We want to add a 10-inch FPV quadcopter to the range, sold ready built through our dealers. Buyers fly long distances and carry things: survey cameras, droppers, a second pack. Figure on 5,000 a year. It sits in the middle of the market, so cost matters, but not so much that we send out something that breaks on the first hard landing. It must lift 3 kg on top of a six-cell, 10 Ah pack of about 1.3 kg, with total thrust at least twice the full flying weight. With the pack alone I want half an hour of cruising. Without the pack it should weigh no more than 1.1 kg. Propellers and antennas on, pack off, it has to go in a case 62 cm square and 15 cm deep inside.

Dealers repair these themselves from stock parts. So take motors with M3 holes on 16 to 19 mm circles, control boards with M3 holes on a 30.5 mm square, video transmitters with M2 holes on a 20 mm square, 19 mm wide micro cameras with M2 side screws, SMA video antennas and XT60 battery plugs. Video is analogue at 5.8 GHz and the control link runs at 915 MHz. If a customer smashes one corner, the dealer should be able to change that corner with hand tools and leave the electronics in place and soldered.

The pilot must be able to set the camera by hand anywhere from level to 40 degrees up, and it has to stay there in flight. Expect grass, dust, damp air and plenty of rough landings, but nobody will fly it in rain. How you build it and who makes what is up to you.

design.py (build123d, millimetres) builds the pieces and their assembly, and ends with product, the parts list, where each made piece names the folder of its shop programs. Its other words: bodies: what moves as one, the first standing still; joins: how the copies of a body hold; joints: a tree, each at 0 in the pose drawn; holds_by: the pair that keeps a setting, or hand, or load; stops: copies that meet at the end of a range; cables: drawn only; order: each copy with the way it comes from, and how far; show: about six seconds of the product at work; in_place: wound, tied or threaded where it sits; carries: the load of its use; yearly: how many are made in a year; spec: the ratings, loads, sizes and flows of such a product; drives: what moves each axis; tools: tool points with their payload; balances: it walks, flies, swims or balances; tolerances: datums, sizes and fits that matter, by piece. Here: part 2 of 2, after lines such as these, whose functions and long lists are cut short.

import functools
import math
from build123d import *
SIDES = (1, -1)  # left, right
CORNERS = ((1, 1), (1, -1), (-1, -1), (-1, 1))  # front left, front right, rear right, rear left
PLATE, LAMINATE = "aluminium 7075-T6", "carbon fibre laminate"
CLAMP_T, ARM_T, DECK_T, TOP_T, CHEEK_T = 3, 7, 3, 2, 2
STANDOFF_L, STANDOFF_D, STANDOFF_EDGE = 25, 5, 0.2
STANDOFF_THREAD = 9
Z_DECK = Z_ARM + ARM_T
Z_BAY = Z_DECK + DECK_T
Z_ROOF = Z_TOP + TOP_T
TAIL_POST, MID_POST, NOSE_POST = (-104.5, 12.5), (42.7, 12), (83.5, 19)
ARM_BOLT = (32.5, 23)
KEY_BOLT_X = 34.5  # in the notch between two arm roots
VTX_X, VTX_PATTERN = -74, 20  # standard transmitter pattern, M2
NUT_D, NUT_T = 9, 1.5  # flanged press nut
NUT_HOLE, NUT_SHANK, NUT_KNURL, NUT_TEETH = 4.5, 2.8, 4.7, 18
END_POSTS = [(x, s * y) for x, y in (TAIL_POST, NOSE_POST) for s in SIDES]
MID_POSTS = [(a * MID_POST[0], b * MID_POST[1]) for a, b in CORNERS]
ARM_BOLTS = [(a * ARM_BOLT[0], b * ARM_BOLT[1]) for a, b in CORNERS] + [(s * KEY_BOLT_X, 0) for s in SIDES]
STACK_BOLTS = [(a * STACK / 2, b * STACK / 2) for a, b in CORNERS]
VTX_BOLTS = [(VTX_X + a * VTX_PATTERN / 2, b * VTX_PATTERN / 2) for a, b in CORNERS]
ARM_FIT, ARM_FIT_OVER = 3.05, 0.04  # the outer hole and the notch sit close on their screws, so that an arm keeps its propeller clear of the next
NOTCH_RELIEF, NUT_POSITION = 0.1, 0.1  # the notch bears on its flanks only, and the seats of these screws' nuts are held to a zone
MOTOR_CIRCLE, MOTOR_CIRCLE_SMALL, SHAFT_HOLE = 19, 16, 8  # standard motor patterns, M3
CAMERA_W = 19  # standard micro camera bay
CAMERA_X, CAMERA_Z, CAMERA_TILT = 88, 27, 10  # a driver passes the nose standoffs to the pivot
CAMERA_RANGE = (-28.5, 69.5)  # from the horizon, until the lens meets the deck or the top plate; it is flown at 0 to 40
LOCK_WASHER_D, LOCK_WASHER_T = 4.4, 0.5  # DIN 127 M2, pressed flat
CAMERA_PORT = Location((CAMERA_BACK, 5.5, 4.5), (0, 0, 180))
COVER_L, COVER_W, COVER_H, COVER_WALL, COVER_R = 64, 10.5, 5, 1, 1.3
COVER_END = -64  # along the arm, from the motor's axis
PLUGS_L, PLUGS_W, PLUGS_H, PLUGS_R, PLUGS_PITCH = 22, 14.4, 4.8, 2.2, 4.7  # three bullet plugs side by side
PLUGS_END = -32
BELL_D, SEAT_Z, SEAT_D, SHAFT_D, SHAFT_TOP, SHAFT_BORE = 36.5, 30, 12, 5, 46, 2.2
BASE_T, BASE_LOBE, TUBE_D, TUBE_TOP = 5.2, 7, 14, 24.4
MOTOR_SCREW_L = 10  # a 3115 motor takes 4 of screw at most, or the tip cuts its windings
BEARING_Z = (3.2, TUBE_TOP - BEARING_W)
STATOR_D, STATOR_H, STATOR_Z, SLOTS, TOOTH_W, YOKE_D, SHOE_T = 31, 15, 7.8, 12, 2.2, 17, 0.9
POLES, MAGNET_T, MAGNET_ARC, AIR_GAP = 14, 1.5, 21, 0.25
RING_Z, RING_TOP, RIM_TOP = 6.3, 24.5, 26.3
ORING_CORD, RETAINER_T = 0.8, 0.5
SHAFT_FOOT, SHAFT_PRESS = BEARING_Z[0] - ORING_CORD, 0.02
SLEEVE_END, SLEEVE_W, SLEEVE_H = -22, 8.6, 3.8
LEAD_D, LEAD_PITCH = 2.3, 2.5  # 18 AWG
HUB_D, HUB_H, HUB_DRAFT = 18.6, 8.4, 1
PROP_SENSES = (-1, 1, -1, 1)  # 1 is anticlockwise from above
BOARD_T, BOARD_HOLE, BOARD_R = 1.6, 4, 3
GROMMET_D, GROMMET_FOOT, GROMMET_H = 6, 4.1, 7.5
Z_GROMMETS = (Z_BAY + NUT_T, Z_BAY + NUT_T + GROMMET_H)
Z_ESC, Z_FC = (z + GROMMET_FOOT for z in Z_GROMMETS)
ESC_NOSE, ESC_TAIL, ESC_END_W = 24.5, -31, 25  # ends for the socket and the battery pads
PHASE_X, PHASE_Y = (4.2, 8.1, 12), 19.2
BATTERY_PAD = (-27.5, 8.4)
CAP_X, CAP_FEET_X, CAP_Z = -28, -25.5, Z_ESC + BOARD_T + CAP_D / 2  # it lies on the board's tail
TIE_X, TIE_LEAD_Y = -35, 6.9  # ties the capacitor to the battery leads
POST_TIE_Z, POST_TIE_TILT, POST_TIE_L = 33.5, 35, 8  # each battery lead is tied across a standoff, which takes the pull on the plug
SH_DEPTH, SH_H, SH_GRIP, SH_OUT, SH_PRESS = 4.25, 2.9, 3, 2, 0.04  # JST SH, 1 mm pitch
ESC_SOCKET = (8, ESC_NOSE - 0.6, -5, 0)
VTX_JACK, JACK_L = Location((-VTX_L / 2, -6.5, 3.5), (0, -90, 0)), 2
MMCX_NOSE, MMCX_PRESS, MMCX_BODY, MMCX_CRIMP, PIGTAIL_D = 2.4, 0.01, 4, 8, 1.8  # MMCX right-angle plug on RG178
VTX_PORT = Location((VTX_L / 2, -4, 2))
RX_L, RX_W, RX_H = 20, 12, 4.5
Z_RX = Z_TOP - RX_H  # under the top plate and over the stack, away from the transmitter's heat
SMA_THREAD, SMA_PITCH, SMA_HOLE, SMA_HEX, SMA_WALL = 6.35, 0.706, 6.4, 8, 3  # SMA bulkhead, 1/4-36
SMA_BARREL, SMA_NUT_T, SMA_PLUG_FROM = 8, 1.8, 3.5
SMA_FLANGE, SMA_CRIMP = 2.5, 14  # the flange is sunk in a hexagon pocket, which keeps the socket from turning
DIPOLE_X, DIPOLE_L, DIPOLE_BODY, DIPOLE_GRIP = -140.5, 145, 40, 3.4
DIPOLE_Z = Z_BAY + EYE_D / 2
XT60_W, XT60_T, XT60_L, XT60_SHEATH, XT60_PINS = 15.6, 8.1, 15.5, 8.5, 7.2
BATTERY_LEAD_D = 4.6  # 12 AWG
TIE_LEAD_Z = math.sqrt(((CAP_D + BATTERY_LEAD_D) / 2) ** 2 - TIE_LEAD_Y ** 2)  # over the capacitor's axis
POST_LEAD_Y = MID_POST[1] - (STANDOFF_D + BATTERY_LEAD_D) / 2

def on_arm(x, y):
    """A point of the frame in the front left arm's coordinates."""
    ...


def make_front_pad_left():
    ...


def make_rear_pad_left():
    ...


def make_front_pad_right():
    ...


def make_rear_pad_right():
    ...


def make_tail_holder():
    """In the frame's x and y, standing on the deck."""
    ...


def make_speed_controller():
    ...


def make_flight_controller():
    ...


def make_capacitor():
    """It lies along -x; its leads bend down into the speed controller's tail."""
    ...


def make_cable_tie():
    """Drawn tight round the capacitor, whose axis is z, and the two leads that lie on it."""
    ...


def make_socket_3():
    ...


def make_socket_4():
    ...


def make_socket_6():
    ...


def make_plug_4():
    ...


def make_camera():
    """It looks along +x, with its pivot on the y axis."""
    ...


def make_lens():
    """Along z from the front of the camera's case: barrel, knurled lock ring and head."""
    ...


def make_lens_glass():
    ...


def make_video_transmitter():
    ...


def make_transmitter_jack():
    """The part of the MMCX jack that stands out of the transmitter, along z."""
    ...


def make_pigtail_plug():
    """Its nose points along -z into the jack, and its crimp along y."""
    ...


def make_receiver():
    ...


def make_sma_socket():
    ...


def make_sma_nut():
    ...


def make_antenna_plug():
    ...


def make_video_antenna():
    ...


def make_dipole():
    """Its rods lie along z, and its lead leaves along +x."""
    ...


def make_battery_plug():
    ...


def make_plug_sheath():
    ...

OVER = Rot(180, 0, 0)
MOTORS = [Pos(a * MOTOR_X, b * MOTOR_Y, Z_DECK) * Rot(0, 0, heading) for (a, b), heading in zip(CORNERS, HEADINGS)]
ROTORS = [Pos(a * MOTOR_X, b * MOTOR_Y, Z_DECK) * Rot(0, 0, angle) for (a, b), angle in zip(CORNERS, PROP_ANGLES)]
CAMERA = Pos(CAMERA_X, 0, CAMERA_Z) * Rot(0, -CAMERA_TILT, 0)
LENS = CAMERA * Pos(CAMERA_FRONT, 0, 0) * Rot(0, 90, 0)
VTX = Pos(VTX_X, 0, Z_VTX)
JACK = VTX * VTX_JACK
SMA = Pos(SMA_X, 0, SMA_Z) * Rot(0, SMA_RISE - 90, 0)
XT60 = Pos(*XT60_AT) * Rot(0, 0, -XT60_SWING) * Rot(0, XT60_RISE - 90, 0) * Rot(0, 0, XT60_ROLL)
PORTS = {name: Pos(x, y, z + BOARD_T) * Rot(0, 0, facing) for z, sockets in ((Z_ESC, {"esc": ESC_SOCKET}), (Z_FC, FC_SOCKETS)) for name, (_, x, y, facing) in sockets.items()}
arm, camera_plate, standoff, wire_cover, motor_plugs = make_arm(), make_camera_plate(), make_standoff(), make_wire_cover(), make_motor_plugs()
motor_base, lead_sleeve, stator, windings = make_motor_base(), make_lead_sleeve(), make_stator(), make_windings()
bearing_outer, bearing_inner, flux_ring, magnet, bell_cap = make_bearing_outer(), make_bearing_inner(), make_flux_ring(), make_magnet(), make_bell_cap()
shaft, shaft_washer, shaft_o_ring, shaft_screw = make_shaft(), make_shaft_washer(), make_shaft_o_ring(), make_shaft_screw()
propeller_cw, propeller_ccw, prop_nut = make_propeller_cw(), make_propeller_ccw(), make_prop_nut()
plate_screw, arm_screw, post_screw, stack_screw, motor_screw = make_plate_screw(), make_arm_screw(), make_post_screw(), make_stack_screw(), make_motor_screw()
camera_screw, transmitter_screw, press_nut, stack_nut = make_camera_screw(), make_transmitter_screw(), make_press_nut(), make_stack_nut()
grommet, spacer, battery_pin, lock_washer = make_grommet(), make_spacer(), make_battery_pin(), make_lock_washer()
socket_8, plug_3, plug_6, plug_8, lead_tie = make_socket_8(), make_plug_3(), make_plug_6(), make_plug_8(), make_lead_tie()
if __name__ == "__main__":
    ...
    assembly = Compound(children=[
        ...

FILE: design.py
        *[Pos(x, y, Z_ROOF) * plate_screw for x, y in END_POSTS + MID_POSTS],  # Plate screw
        Pos(0, 0, Z_ROOF) * make_front_pad_left(),  # Front pad left-1
        Pos(0, 0, Z_ROOF) * make_front_pad_right(),  # Front pad right-1
        Pos(0, 0, Z_ROOF) * make_rear_pad_left(),  # Rear pad left-1
        Pos(0, 0, Z_ROOF) * make_rear_pad_right(),  # Rear pad right-1
        *[m * Pos(COVER_END, 0, COVER_H / 2) * wire_cover for m in MOTORS],  # Wire cover
        *[m * Pos(PLUGS_END, 0, PLUGS_H / 2) * motor_plugs for m in MOTORS],  # Motor plugs
        Pos(0, 0, Z_BAY) * make_tail_holder(),  # Tail holder-1
        *[m * motor_base for m in MOTORS],  # Motor base
        *[m * lead_sleeve for m in MOTORS],  # Motor lead sleeve
        *[m * Pos(0, 0, STATOR_Z) * stator for m in MOTORS],  # Motor stator
        *[m * Pos(0, 0, STATOR_Z) * windings for m in MOTORS],  # Motor windings
        *[m * Pos(0, 0, z) * bearing_outer for m in MOTORS for z in BEARING_Z],  # Motor bearing outer ring
        *[r * Pos(0, 0, z) * bearing_inner for r in ROTORS for z in BEARING_Z],  # Motor bearing inner ring
        *[r * shaft for r in ROTORS],  # Motor shaft
        *[r * bell_cap for r in ROTORS],  # Motor bell
        *[r * Pos(0, 0, RING_Z) * flux_ring for r in ROTORS],  # Motor flux ring
        *[r * Pos(0, 0, STATOR_Z) * Rot(0, 0, 360 * k / POLES) * magnet for r in ROTORS for k in range(POLES)],  # Motor magnet
        *[r * Pos(0, 0, SHAFT_FOOT + ORING_CORD / 2) * shaft_o_ring for r in ROTORS],  # Motor O-ring
        *[r * Pos(0, 0, SHAFT_FOOT - RETAINER_T) * shaft_washer for r in ROTORS],  # Motor washer
        *[r * Pos(0, 0, SHAFT_FOOT - RETAINER_T) * OVER * shaft_screw for r in ROTORS],  # Motor retainer
        *[m * Rot(0, 0, 45 + 90 * k) * Pos(MOTOR_CIRCLE / 2, 0, -ARM_T) * OVER * motor_screw for m in MOTORS for k in range(4)],  # Motor screw
        *[r * Pos(0, 0, SEAT_Z) * propeller_cw for r, sense in zip(ROTORS, PROP_SENSES) if sense < 0],  # Propeller CW
        *[r * Pos(0, 0, SEAT_Z) * propeller_ccw for r, sense in zip(ROTORS, PROP_SENSES) if sense > 0],  # Propeller CCW
        *[r * Pos(0, 0, SEAT_Z + HUB_H) * prop_nut for r in ROTORS],  # Propeller nut
        Pos(0, 0, Z_ESC) * make_speed_controller(),  # Speed controller-1
        Pos(0, 0, Z_FC) * make_flight_controller(),  # Flight controller-1
        *[Pos(x, y, z) * grommet for z in Z_GROMMETS for x, y in STACK_BOLTS],  # Grommet
        *[Pos(x, y, Z_GROMMETS[1] + GROMMET_H) * stack_nut for x, y in STACK_BOLTS],  # Stack nut
        Pos(CAP_X, 0, CAP_Z) * make_capacitor(),  # Capacitor-1
        Pos(TIE_X, 0, CAP_Z) * Rot(0, 90, 0) * Rot(0, 0, 90) * make_cable_tie(),  # Cable tie-1
        *[Pos(-MID_POST[0], s * (POST_LEAD_Y + STANDOFF_D / 2), POST_TIE_Z) * Rot(0, -POST_TIE_TILT, 0) * Rot(90 - 90 * s, 0, 0) * lead_tie for s in SIDES],  # Lead tie
        *[PORTS[name] * socket_8 for name in ("esc", "harness")],  # Socket 8-way
        PORTS["video"] * make_socket_6(),  # Socket 6-way-1
        PORTS["receiver"] * make_socket_4(),  # Socket 4-way-1
        PORTS["camera"] * make_socket_3(),  # Socket 3-way-1
        *[PORTS[name] * plug_8 for name in ("esc", "harness")],  # Plug 8-way
        *[place * plug_6 for place in (PORTS["video"], VTX * VTX_PORT)],  # Plug 6-way
        PORTS["receiver"] * make_plug_4(),  # Plug 4-way-1
        *[place * plug_3 for place in (PORTS["camera"], CAMERA * CAMERA_PORT)],  # Plug 3-way
        CAMERA * make_camera(),  # Camera-1
        LENS * make_lens(),  # Camera lens-1
        LENS * make_lens_glass(),  # Camera glass-1
        *[CAMERA * Pos(0, s * (CAMERA_W / 2 + CHEEK_T), 0) * Rot(-90 * s, 0, 0) * lock_washer for s in SIDES],  # Spring washer
        *[CAMERA * Pos(0, s * (CAMERA_W / 2 + CHEEK_T + LOCK_WASHER_T), 0) * Rot(-90 * s, 0, 0) * camera_screw for s in SIDES],  # Camera screw
        VTX * make_video_transmitter(),  # Video transmitter-1
        JACK * make_transmitter_jack(),  # Transmitter jack-1
        JACK * make_pigtail_plug(),  # Pigtail plug-1
        *[Pos(x, y, Z_BAY) * spacer for x, y in VTX_BOLTS],  # Spacer
        *[Pos(x, y, Z_DECK) * OVER * transmitter_screw for x, y in VTX_BOLTS],  # Transmitter screw
        Pos(0, 0, Z_RX) * make_receiver(),  # Receiver-1
        SMA * make_sma_socket(),  # SMA socket-1
        SMA * make_sma_nut(),  # SMA nut-1
        SMA * make_antenna_plug(),  # Antenna plug-1
        SMA * make_video_antenna(),  # Video antenna-1
        Pos(DIPOLE_X, 0, DIPOLE_Z) * Rot(90, 0, 0) * make_dipole(),  # Dipole-1
        XT60 * Pos(0, 0, XT60_SHEATH) * make_battery_plug(),  # Battery plug-1
        *[XT60 * Pos(s * XT60_PINS / 2, 0, XT60_SHEATH) * battery_pin for s in SIDES],  # Battery pin
        XT60 * make_plug_sheath(),  # Plug sheath-1
    ])


# ---- Wiring

INSULATION = {"black": "black rubber", "red": "#d22a2a plastic", "white": "white plastic", "yellow": "#e8c838 plastic", "green": "#2f9a58 plastic"}


def spot(place, x, y, z):
    return tuple((place * Pos(x, y, z)).position)


def along(place, x, y, z):
    return tuple(Vector(spot(place, x, y, z)) - place.position)


def cable(d, colour, points, start, end, last="frame"):
    """A cable through points, which leaves the first along start and enters the last along end; the last two lie on the body last."""
    p = [Vector(q) for q in points]
    ways = [Vector(start), *[(b - a).normalized() + (c - b).normalized() for a, b, c in zip(p, p[1:], p[2:])], Vector(end)]
    bodies = ["frame"] * (len(p) - 2) + [last] * 2
    return {"d": d, "finish": INSULATION[colour], "through": [[body, [round(v, 2) for v in q], [round(v, 3) for v in w.normalized()]] for body, q, w in zip(bodies, p, ways)]}


def motor_lead(corner, k):
    """k: -1, 0 or 1, from the lead that ends nearest the stack screw to the one that ends at the waist."""
    (a, b), m = CORNERS[corner], MOTORS[corner]
    v = a * b * k
    on_the_arm = [spot(m, PLUGS_END - PLUGS_L, v * PLUGS_PITCH, PLUGS_H / 2),
                  *[spot(m, u, v * LEAD_PITCH, COVER_H / 2) for u in (COVER_END + 1, COVER_END - 5, COVER_END - COVER_L + 5, COVER_END - COVER_L - 1)]]
    free = [(44 - 1.6 * k, 36.5 + 2 * k, 16), (32 - 1.1 * k, 30.5 + 2.3 * k, 18.7), (18.5 - 1.5 * k, 25 + 2.1 * k, 22.4), (PHASE_X[1 - k], PHASE_Y, Z_ESC + BOARD_T + LEAD_D / 2)]
    return cable(LEAD_D, "black", on_the_arm + [(a * x, b * y, z) for x, y, z in free], along(m, -1, 0, 0), (-0.75 * a, -0.66 * b, 0))


def plug_lead(corner, k):
    """From a motor to its plugs."""
    m = MOTORS[corner]
    ends = [spot(m, SLEEVE_END, k * LEAD_PITCH, 2.2), spot(m, PLUGS_END, k * PLUGS_PITCH, PLUGS_H / 2)]
    return cable(LEAD_D, "black", ends, along(m, -1, 0, 0), along(m, -1, 0, 0))


def battery_lead(side, colour, rising):
    pad = (BATTERY_PAD[0], side * BATTERY_PAD[1], Z_ESC + BOARD_T + BATTERY_LEAD_D / 2)
    tied = [(TIE_X, side * TIE_LEAD_Y, CAP_Z + TIE_LEAD_Z), (-MID_POST[0], side * POST_LEAD_Y, POST_TIE_Z)]
    under_the_plate = [(x, side * 6.3, 35) for x in (-56, -74)]
    return cable(BATTERY_LEAD_D, colour, [pad, *tied, *under_the_plate, *rising, spot(XT60, side * XT60_PINS / 2, 0, 0)], (-1, -0.2 * side, 0.7), along(XT60, 0, 0, 1))


def signal_wires(colours, port, points, end, way, last="frame"):
    """Wires side by side, 1 mm apart, from a plug on the stack."""
    start = spot(PORTS[port], SH_OUT, 0, SH_H / 2)
    return [cable(0.8, colour, [(x, y + k - (len(colours) - 1) / 2, z) for x, y, z in (start, *points, end)], along(PORTS[port], 1, 0, 0), way, last) for k, colour in enumerate(colours)]


def plug_end(place):
    return spot(place, SH_OUT, 0, SH_H / 2), along(place, -1, 0, 0)


def copies(name, numbers):
    return [f"{name}-{n}" for n in (range(1, numbers + 1) if isinstance(numbers, int) else numbers)]


def of_motor(n, counts):
    return [c for name, each in counts.items() for c in copies(f"Motor {name}", range((n - 1) * each + 1, n * each + 1))]


def tapped(d, pitch, start, end, male=False):
    return {"male": male, "d": d, "pitch": pitch, "from": list(start), "to": list(end)}


def bought(name, material, finish, grams, *threads):
    return {"bought": name, "material": material, "finish": finish, "grams": grams, **({"threads": list(threads)} if threads else {})}


def made(folder, material, finish):
    return {"folder": folder, "material": material, "finish": finish}


MOTOR = "FPV motor 3115, 900 KV, 25.2 V 58 A, 12 slots and 14 poles, hollow M5 shaft"
FPV_CAMERA = "FPV camera 19 x 19, 1800 TVL, 5 to 40 V, with M2 brass inserts"
TRANSMITTER = "video transmitter 5.8 GHz 3 W, 7 to 36 V, with heat sink"
ANTENNA = "video antenna 5.8 GHz RHCP, 150 long, SMA plug"
BATTERY_PLUG = "XT60H male battery plug 60 A, with sheath"
CARBON = "#303134 plastic"
ROTOR_NAMES = ("front left rotor", "front right rotor", "rear right rotor", "rear left rotor")
PROPELLERS = ("Propeller CW-1", "Propeller CCW-1", "Propeller CW-2", "Propeller CCW-2")
MOTOR_FIXED = {"base": 1, "lead sleeve": 1, "stator": 1, "windings": 1, "bearing outer ring": 2}
MOTOR_TURNING = {"bell": 1, "shaft": 1, "bearing inner ring": 2, "flux ring": 1, "magnet": POLES, "O-ring": 1, "washer": 1, "retainer": 1}
PADS = [f"{end} pad {side}-1" for end in ("Front", "Rear") for side in ("left", "right")]
FC_PLUGGED = ["Socket 8-way-2", "Socket 6-way-1", "Socket 4-way-1", "Socket 3-way-1"]
CAMERA_UNIT = ["Camera-1", "Camera lens-1", "Camera glass-1"]
KV, PACK_VOLTS, PEAK_AMPS, LASTING_AMPS, FULL_THRUST = 900, 22.2, 58, 35, 38  # currents and thrust are estimates for this size of motor
TORQUE_PER_AMP = 60 / (2 * math.pi * KV)
FROM_ABOVE, FROM_BELOW = {"from": [0, 0, 1], "travel": 45}, {"from": [0, 0, -1], "travel": 40}
SMA_WAY = along(SMA, 0, 0, 1)
MOTOR_HOLES = [Vector(MOTOR_CIRCLE / 2, 0).rotate(Axis.Z, 45 + 90 * k) for k in range(4)]
THREAD_LOCKED = [*zip(copies("Arm screw", 6) + copies("Stack screw", 4), copies("Press nut", 10)),
                 *zip(copies("Plate screw", 4) + copies("Post screw", 4), copies("Standoff", 8)),
                 *zip(copies("Plate screw", range(5, 13)), copies("Standoff", 8)),
                 *[(name, f"Motor base-{k // 4 + 1}") for k, name in enumerate(copies("Motor screw", 16))],
                 *[(name, "Video transmitter-1") for name in copies("Transmitter screw", 4)]]


def spin(turns):
    return {name: sense * 360 * turns for name, sense in zip(ROTOR_NAMES, PROP_SENSES)}


product = {
    "name": "10-inch FPV quadcopter",
    "yearly": 5000,
    "pieces": {
        "Deck": made("deck", PLATE, "#303134 anodised"),
        "Clamp plate": made("clamp_plate", LAMINATE, CARBON),
        "Top plate": made("top_plate", LAMINATE, "#434447 plastic"),
        "Arm": made("arm", LAMINATE, CARBON),
        "Camera plate": made("camera_plate", LAMINATE, CARBON),
        "Standoff": {**made("standoff", "aluminium 6061-T6", "black anodised"),
                     "threads": [tapped(3, 0.5, (0, 0, z), (0, 0, z + s * STANDOFF_THREAD)) for z, s in ((0, 1), (STANDOFF_L, -1))]},
        **{f"{end} pad {side}": made(f"{end.lower()}_pad_{side}", "rubber EPDM", "black rubber") for end in ("Front", "Rear") for side in ("left", "right")},
        "Wire cover": made("wire_cover", "PVC", "#202123 plastic"),
        "Tail holder": made("tail_holder", "TPU", "black plastic"),
        "Propeller CW": made("propeller_cw", "PA6-GF30", "#2a2a2d plastic"),
        "Propeller CCW": made("propeller_ccw", "PA6-GF30", "#2a2a2d plastic"),
        "Speed controller": made("speed_controller", "FR4", "black plastic"),
        "Flight controller": made("flight_controller", "FR4", "black plastic"),
        "Motor base": bought(MOTOR, "aluminium 7075", "black anodised", 8.5, *[tapped(3, 0.5, (p.X, p.Y, 0), (p.X, p.Y, BASE_T)) for p in MOTOR_HOLES]),
        "Motor lead sleeve": bought(MOTOR, "polyolefin", "black plastic", 0.4),
        "Motor stator": bought(MOTOR, "silicon steel", "blackened steel", 32),
        "Motor windings": bought(MOTOR, "enamelled copper", "#5e2a1a paint", 25),
        "Motor bearing outer ring": bought(MOTOR, "bearing steel", "steel", 1.3),
        "Motor bearing inner ring": bought(MOTOR, "bearing steel", "steel", 0.6),
        "Motor shaft": bought(MOTOR, "stainless steel", "stainless steel", 5, tapped(SHAFT_D, 0.8, (0, 0, SHAFT_TOP), (0, 0, SHAFT_TOP - 9), True),
                              tapped(3, 0.5, (0, 0, SHAFT_FOOT), (0, 0, SHAFT_FOOT + 6))),
        "Motor bell": bought(MOTOR, "aluminium 7075", "black anodised", 3.6),
        "Motor flux ring": bought(MOTOR, "steel", "black paint", 16),
        "Motor magnet": bought(MOTOR, "neodymium", "nickel", 1.05),
        "Motor O-ring": bought(MOTOR, "rubber NBR", "black rubber", 0.02),
        "Motor washer": bought(MOTOR, "brass", "brass", 0.12),
        "Motor retainer": bought(MOTOR, "steel", "blackened steel", 0.5, tapped(3, 0.5, (0, 0, 0), (0, 0, -5), True)),
        "Propeller nut": bought("low flanged nylon-insert lock nut M5, flange 11", "steel", "blackened steel", 2, tapped(SHAFT_D, 0.8, (0, 0, 0), (0, 0, 6))),

        "Press nut": bought("knurled press nut M3, flange 9", "stainless steel", "stainless steel", 0.85, tapped(3, 0.5, (0, 0, -NUT_SHANK), (0, 0, NUT_T))),
        "Plate screw": {"bought": "ISO7380 M3x8", "finish": "blackened steel"},
        "Arm screw": {"bought": "ISO7380 M3x16", "finish": "blackened steel"},
        "Post screw": {"bought": "ISO7380 M3x20", "finish": "blackened steel"},
        "Stack screw": {"bought": "ISO7380 M3x35", "finish": "blackened steel"},
        "Motor screw": {"bought": f"ISO4762 M3x{MOTOR_SCREW_L}", "finish": "blackened steel"},
        "Camera screw": {"bought": "ISO4762 M2x6", "finish": "blackened steel"},
        "Spring washer": bought("spring lock washer DIN 127 M2", "spring steel", "blackened steel", 0.04),
        "Transmitter screw": {"bought": "ISO4762 M2x12", "finish": "blackened steel"},
        "Stack nut": {"bought": "ISO10511 M3", "finish": "blackened steel"},
        "Grommet": bought("silicone damping grommet M3, for a 4 mm hole", "silicone", "black rubber", 0.15),
        "Spacer": bought("nylon spacer M2 x 6, outside 4", "PA6", "black plastic", 0.06),
        "Capacitor": bought("low-ESR electrolytic capacitor 1000 uF 35 V, 10 x 20", "aluminium", "dark grey plastic", 2.8),
        "Cable tie": bought("cable tie 2.5 x 100, cut off", "PA6", "black plastic", 0.2),
        "Lead tie": bought("cable tie 2.5 x 100, round a standoff, cut off", "PA6", "black plastic", 0.15),
        "Motor plugs": bought("three 3.5 mm bullet plugs with sockets, 35 A lasting and 58 A for 10 s, wrapped in tape", "brass in PVC tape", "black plastic", 6),
        **{f"Socket {n}-way": bought(f"JST SH socket, {n}-way, side entry", "PA6", "white plastic", 0.03 * n) for n in (3, 4, 6, 8)},
        **{f"Plug {n}-way": bought(f"JST SH plug, {n}-way", "PA6", "white plastic", 0.02 * n) for n in (3, 4, 6, 8)},
        "Camera": bought(FPV_CAMERA, "ABS", "black plastic", 4.5, *[tapped(2, 0.4, (0, s * CAMERA_W / 2, 0), (0, s * (CAMERA_W / 2 - 4), 0)) for s in SIDES]),
        "Camera lens": bought(FPV_CAMERA, "aluminium", "black anodised", 3.5),
        "Camera glass": bought(FPV_CAMERA, "glass", "clear", 0.3),
        "Video transmitter": bought(TRANSMITTER, "aluminium", "black anodised", 17,
                                    *[tapped(2, 0.4, (x - VTX_X, y, 0), (x - VTX_X, y, 4.5)) for x, y in VTX_BOLTS]),
        "Transmitter jack": bought(TRANSMITTER, "brass", "gold", 0.1),
        "Pigtail plug": bought("MMCX right-angle plug, crimped on the pigtail", "brass", "gold", 0.7),
        "Receiver": bought("radio receiver 915 MHz, 5 V, in shrink sleeve", "FR4", "dark grey plastic", 1.5),
        "SMA socket": bought("SMA bulkhead socket on a 100 mm RG178 pigtail", "brass", "gold", 3.3, tapped(SMA_THREAD, SMA_PITCH, (0, 0, SMA_BARREL), (0, 0, -1), True)),
        "SMA nut": bought("SMA panel nut 1/4-36", "brass", "gold", 0.4, tapped(SMA_THREAD, SMA_PITCH, (0, 0, 0), (0, 0, SMA_NUT_T))),
        "Antenna plug": bought(ANTENNA, "brass", "gold", 2.6, tapped(SMA_THREAD, SMA_PITCH, (0, 0, SMA_PLUG_FROM), (0, 0, SMA_BARREL))),
        "Video antenna": bought(ANTENNA, "sleeved coaxial cable, PC cap", "black plastic", 9),
        "Dipole": bought("T dipole antenna 915 MHz, with 150 mm coaxial lead and U.FL plug", "wire in soft TPE", "black plastic", 3.5),
        "Battery plug": bought(BATTERY_PLUG, "PA6", "#f7b733 plastic", 1.3),
        "Battery pin": bought(BATTERY_PLUG, "brass", "gold", 1),
        "Plug sheath": bought(BATTERY_PLUG, "PA6", "#3a3a3c plastic", 0.6),
    },
    "bodies": {
        "frame": ["Deck-1"],
        **{name: [*of_motor(n, MOTOR_TURNING), PROPELLERS[n - 1], f"Propeller nut-{n}"] for n, name in enumerate(ROTOR_NAMES, 1)},
        "camera": [*CAMERA_UNIT, "Plug 3-way-2", *copies("Spring washer", 2), *copies("Camera screw", 2)],
    },
    "joins": [
        *[[nut, "Deck-1", "press"] for nut in copies("Press nut", 10)],
        *[[f"Motor shaft-{n}", f"Motor bell-{n}", "press"] for n in range(1, 5)],
        *[[f"Motor retainer-{n}", f"Motor shaft-{n}", "glue"] for n in range(1, 5)],  # thread lock
        *[[screw_name, holder, "glue"] for screw_name, holder in THREAD_LOCKED],  # medium thread lock, which a key undoes
        *[[pad, "Top plate-1", "glue"] for pad in PADS],  # self-adhesive
        *[[f"{part}-{n}", f"Arm-{n}", "glue"] for part in ("Wire cover", "Motor plugs") for n in range(1, 5)],  # adhesive tape
        ["Receiver-1", "Top plate-1", "glue"],  # foam tape
        ["Cable tie-1", "Capacitor-1", "tie"],  # it goes round the battery leads too
        *[[f"Lead tie-{n}", post, "tie"] for n, post in ((1, "Standoff-8"), (2, "Standoff-7"))],
        *[[part, "Tail holder-1", "press"] for part in ("Dipole-1", *copies("Standoff", 2))],
        ["Pigtail plug-1", "Transmitter jack-1", "press"],  # it snaps in and pulls out by hand
        *[[part, "Speed controller-1", "solder"] for part in ("Capacitor-1", "Socket 8-way-1")],
        *[[part, "Flight controller-1", "solder"] for part in FC_PLUGGED],
        *[[f"Plug {n}", f"Socket {n}", "press"] for n in ("8-way-1", "8-way-2", "6-way-1", "4-way-1", "3-way-1")],  # friction locks that pull out by hand
        ["Plug 6-way-2", "Video transmitter-1", "press"],
        ["Plug 3-way-2", "Camera-1", "press"],
    ],
    "joints": [
        *[{"name": name, "type": "hinge", "on": "frame", "moves": name, "at": list(m.position), "axis": [0, 0, 1]} for name, m in zip(ROTOR_NAMES, MOTORS)],
        {"name": "camera tilt", "type": "hinge", "on": "frame", "moves": "camera", "at": [CAMERA_X, 0, CAMERA_Z], "axis": [0, -1, 0],
         "range": [end - CAMERA_TILT for end in CAMERA_RANGE], "holds_by": ["Camera plate-1", "Camera-1"]},
    ],
    "stops": [{"joint": "camera tilt", "at": end - CAMERA_TILT, "between": ["Camera lens-1", plate]} for end, plate in zip(CAMERA_RANGE, ("Deck-1", "Top plate-1"))],
    "drives": [{"joint": name, "by": [f"Motor stator-{n}", f"Motor bell-{n}"], "rated": round(LASTING_AMPS * TORQUE_PER_AMP, 2), "peak": round(PEAK_AMPS * TORQUE_PER_AMP, 2),
                "speed": round(6 * KV * PACK_VOLTS), "brake": False} for n, name in enumerate(ROTOR_NAMES, 1)],
    "tools": [{"on": "Top plate-1", "at": [0, 0, Z_ROOF], "payload_kg": 3}],
    "balances": True,
    # Rails
    #   VBAT  22.2 V (25.2 V full) from a six-cell pack at the XT60 plug, by 12 AWG leads: 18 A in cruise, 60 A at the rated load, more only in a climb.
    #   10 V  step-down converter on the speed controller, 30 mA: the four gate drivers.   3.3 V from it, 40 mA: the four 8-bit controllers.
    #   5 V   step-down converter on the flight controller, 1 A, or USB, each through its own diode: camera, receiver.   3.3 V from it, 200 mA: processor, gyroscope, overlay chip.
    # Loads and sensors
    #   Each motor: three half bridges of the speed controller, 35 A lasting and 58 A for 10 s, by three 18 AWG leads, each with a plug, through its wire cover; its position is read from their back-EMF.
    #   Flight controller: VBAT, ground, four throttle lines and the current signal by the 8-way harness; one way is spare.
    #   Camera: 5 V, ground and video by three wires.   Transmitter: VBAT 0.7 A, ground, video and control by four, in 6-way plugs; coaxial pigtail to the SMA socket.
    #   Receiver: 5 V, ground and a serial pair by four wires and the 4-way plug; coaxial lead to the dipole.
    #   There is no fuse and no stop button: a disarm command or loss of the link stops the motors, and pulling the plug isolates them.
    "cables": [
        *[lead(corner, k) for lead in (motor_lead, plug_lead) for corner in range(4) for k in (-1, 0, 1)],
        battery_lead(1, "red", [(-92, 3.6, 35), (-107, 2.6, 39.4), (-124, 5, 52.6)]),
        battery_lead(-1, "black", [(-92, -3.8, 35), (-107, -2.4, 39.4), (-124, 0.8, 50)]),
        *signal_wires(("red", "black", *["white"] * 6), "esc", [(ESC_NOSE + 5, ESC_SOCKET[2], (Z_ESC + Z_FC) / 2 + BOARD_T + SH_H / 2)], *plug_end(PORTS["harness"])),
        *signal_wires(("yellow", "red", "black"), "camera", [(33, 5, 28), (46, -3, 19.5), (58, -8, 17), (67, -2, 22), (74, 5, 29)], *plug_end(CAMERA * CAMERA_PORT), "camera"),
        *signal_wires(("green", "yellow", "black", "red"), "video", [(-28, -2.6, 33), (-35, -1.9, 33.7), (-44, -1.9, 33.2), (-50.5, -2.2, 30), (-51.6, -3.4, 25.6)], *plug_end(VTX * VTX_PORT)),
        *signal_wires(("red", "black", "white", "yellow"), "receiver", [(-24, 4.2, 31.8), (-26, 3.2, 34.6), (-23, 2.6, 37.2)], (-RX_L / 2, 2.5, Z_RX + RX_H / 2), (1, 0, 0)),
        cable(PIGTAIL_D, "black", [spot(SMA, 0, 0, -SMA_CRIMP), (-97, 0, 19), (-88, 0.5, 17.8), (-79.5, 4, 17.8), (-76.5, 11.5, 18.3), (-79.5, 18, 19.6), (-85.5, 20, 21),
                                   (-92.5, 17.2, 22.7), (-95.4, 10, 24), spot(JACK, 0, MMCX_CRIMP, JACK_L + MMCX_BODY / 2)], along(SMA, 0, 0, -1), (0, -1, 0)),
        cable(1.2, "black", [(DIPOLE_X + 12, 0, DIPOLE_Z), (-116, 0, DIPOLE_Z), (-102, -2, 15.8), (-88, -3, 15.5), (-70, -1, 15.5), (-57, 2.6, 16.4), (-52.4, 3, 22.5), (-51.6, 2.6, 31),
                             (-46, 1.8, 37.4), (-32, -1.5, 38), (-RX_L / 2, -3.5, Z_RX + RX_H / 2)], (1, 0, 0), (1, 0, 0)),
    ],
    "order": [
        {"put": ["Deck-1"]},
        {"put": copies("Press nut", 10), **FROM_ABOVE},
        *[{"put": [name], **FROM_BELOW} for name in (*copies("Arm", 4), "Clamp plate-1")],
        {"put": copies("Arm screw", 6) + copies("Stack screw", 4), **FROM_BELOW},
        {"put": copies("Standoff", 8), **FROM_ABOVE},
        {"put": copies("Post screw", 4) + copies("Plate screw", 4), **FROM_BELOW},
        {"put": copies("Wire cover", 4) + copies("Motor plugs", 4), **FROM_ABOVE},
        *[{"put": of_motor(n, MOTOR_FIXED) + of_motor(n, MOTOR_TURNING), **FROM_ABOVE} for n in range(1, 5)],
        {"put": copies("Motor screw", 16), **FROM_BELOW},
        {"group": "tail", "steps": [{"put": ["Tail holder-1"]}, {"put": ["SMA socket-1"], "from": [-v for v in SMA_WAY], "travel": 30},
                                    {"put": ["SMA nut-1"], "from": list(SMA_WAY), "travel": 12},
                                    {"put": ["Dipole-1"], "in_place": "threaded"}]},  # a rod through each ring, with the soft struts spread
        {"put": ["@tail"], **FROM_ABOVE},  # the pigtail and the dipole's lead are laid on the deck
        {"put": copies("Spacer", 4), **FROM_ABOVE},
        {"group": "transmitter", "steps": [{"put": ["Video transmitter-1", "Transmitter jack-1"]}, {"put": ["Plug 6-way-2"], "from": [1, 0, 0], "travel": 6}]},
        {"put": ["@transmitter"], **FROM_ABOVE},
        {"put": copies("Transmitter screw", 4), **FROM_BELOW},
        {"put": ["Pigtail plug-1"], "from": [-1, 0, 0], "travel": 2.5},
        {"group": "power board", "steps": [{"put": ["Speed controller-1"]}, {"put": ["Socket 8-way-1", "Capacitor-1"], **FROM_ABOVE},
                                           {"put": ["Battery plug-1", *copies("Battery pin", 2), "Plug sheath-1"], **FROM_ABOVE},  # its leads are soldered in on the bench
                                           {"put": ["Cable tie-1"], "in_place": "tied"}, {"put": copies("Grommet", 4), **FROM_BELOW}]},
        {"put": ["@power board"], **FROM_ABOVE},  # the twelve motor leads are soldered to it now, with nothing over their pads
        {"put": copies("Lead tie", 2), "in_place": "tied"},
        {"group": "control board", "steps": [{"put": ["Flight controller-1"]}, {"put": FC_PLUGGED, **FROM_ABOVE}, {"put": copies("Grommet", range(5, 9)), **FROM_BELOW}]},
        {"put": ["@control board"], **FROM_ABOVE},
        {"put": copies("Stack nut", 4), **FROM_ABOVE},
        {"put": ["Plug 8-way-1", "Plug 8-way-2", "Plug 3-way-1"], "from": [1, 0, 0], "travel": 6},
        {"put": ["Plug 6-way-1"], "from": [-1, 0, 0], "travel": 4},
        {"group": "nose", "steps": [{"put": CAMERA_UNIT}, {"put": ["Plug 3-way-2"], "from": list(along(CAMERA, -1, 0, 0)), "travel": 6},
                                    *[{"put": [f"{name}-{n}"], "from": [0, s, 0], "travel": 10} for name in ("Camera plate", "Spring washer", "Camera screw") for n, s in enumerate(SIDES, 1)]]},
        {"put": ["@nose"], **FROM_ABOVE},
        {"group": "roof", "steps": [{"put": ["Top plate-1"]}, {"put": ["Receiver-1"], **FROM_BELOW}]},
        {"put": ["Plug 4-way-1"], "from": [-1, 0, 0], "travel": 4},  # with the dipole's U.FL plug, while the top plate stands on edge beside the stack
        {"put": ["@roof"], **FROM_ABOVE},
        {"put": copies("Plate screw", range(5, 13)) + PADS, **FROM_ABOVE},
        {"put": ["Antenna plug-1", "Video antenna-1"], "from": list(SMA_WAY), "travel": 12},
        {"put": list(PROPELLERS), **FROM_ABOVE},
        {"put": copies("Propeller nut", 4), **FROM_ABOVE},
    ],
    "show": [
        {"move": {"camera tilt": 30}, "seconds": 1},
        {"move": spin(1), "seconds": 1.5},
        {"move": spin(9), "seconds": 3, "steady": True},
        {"move": {**spin(10), "camera tilt": 0}, "seconds": 1},
    ],
    "tolerances": {"Arm": {"features": [{"at": [*on_arm(*p), ARM_T / 2], "size": [0, ARM_FIT_OVER]} for p in (ARM_BOLT, (KEY_BOLT_X, NOTCH_RELIEF + ARM_FIT / 2))]},
                   "Deck": {"datums": [[MID_POST[0], 0, 0], *[[x, y, DECK_T / 2] for x, y in ARM_BOLTS[:2]]],
                            "features": [{"at": [x, y, DECK_T / 2], "position": NUT_POSITION} for x, y in ARM_BOLTS]}},
    "carries": [{"on": PADS, "newtons": 42}],  # the 1.3 kg pack and the rated 3 kg; the straps that hold them are left off
    "spec": {"grams": 944,
             "volts": PACK_VOLTS, "watts": 1300,
             "loads": [{"on": f"Motor base-{n}", "newtons": FULL_THRUST, "way": [0, 0, 1], "at": list(m.position)} for n, m in enumerate(MOTORS, 1)]},
}
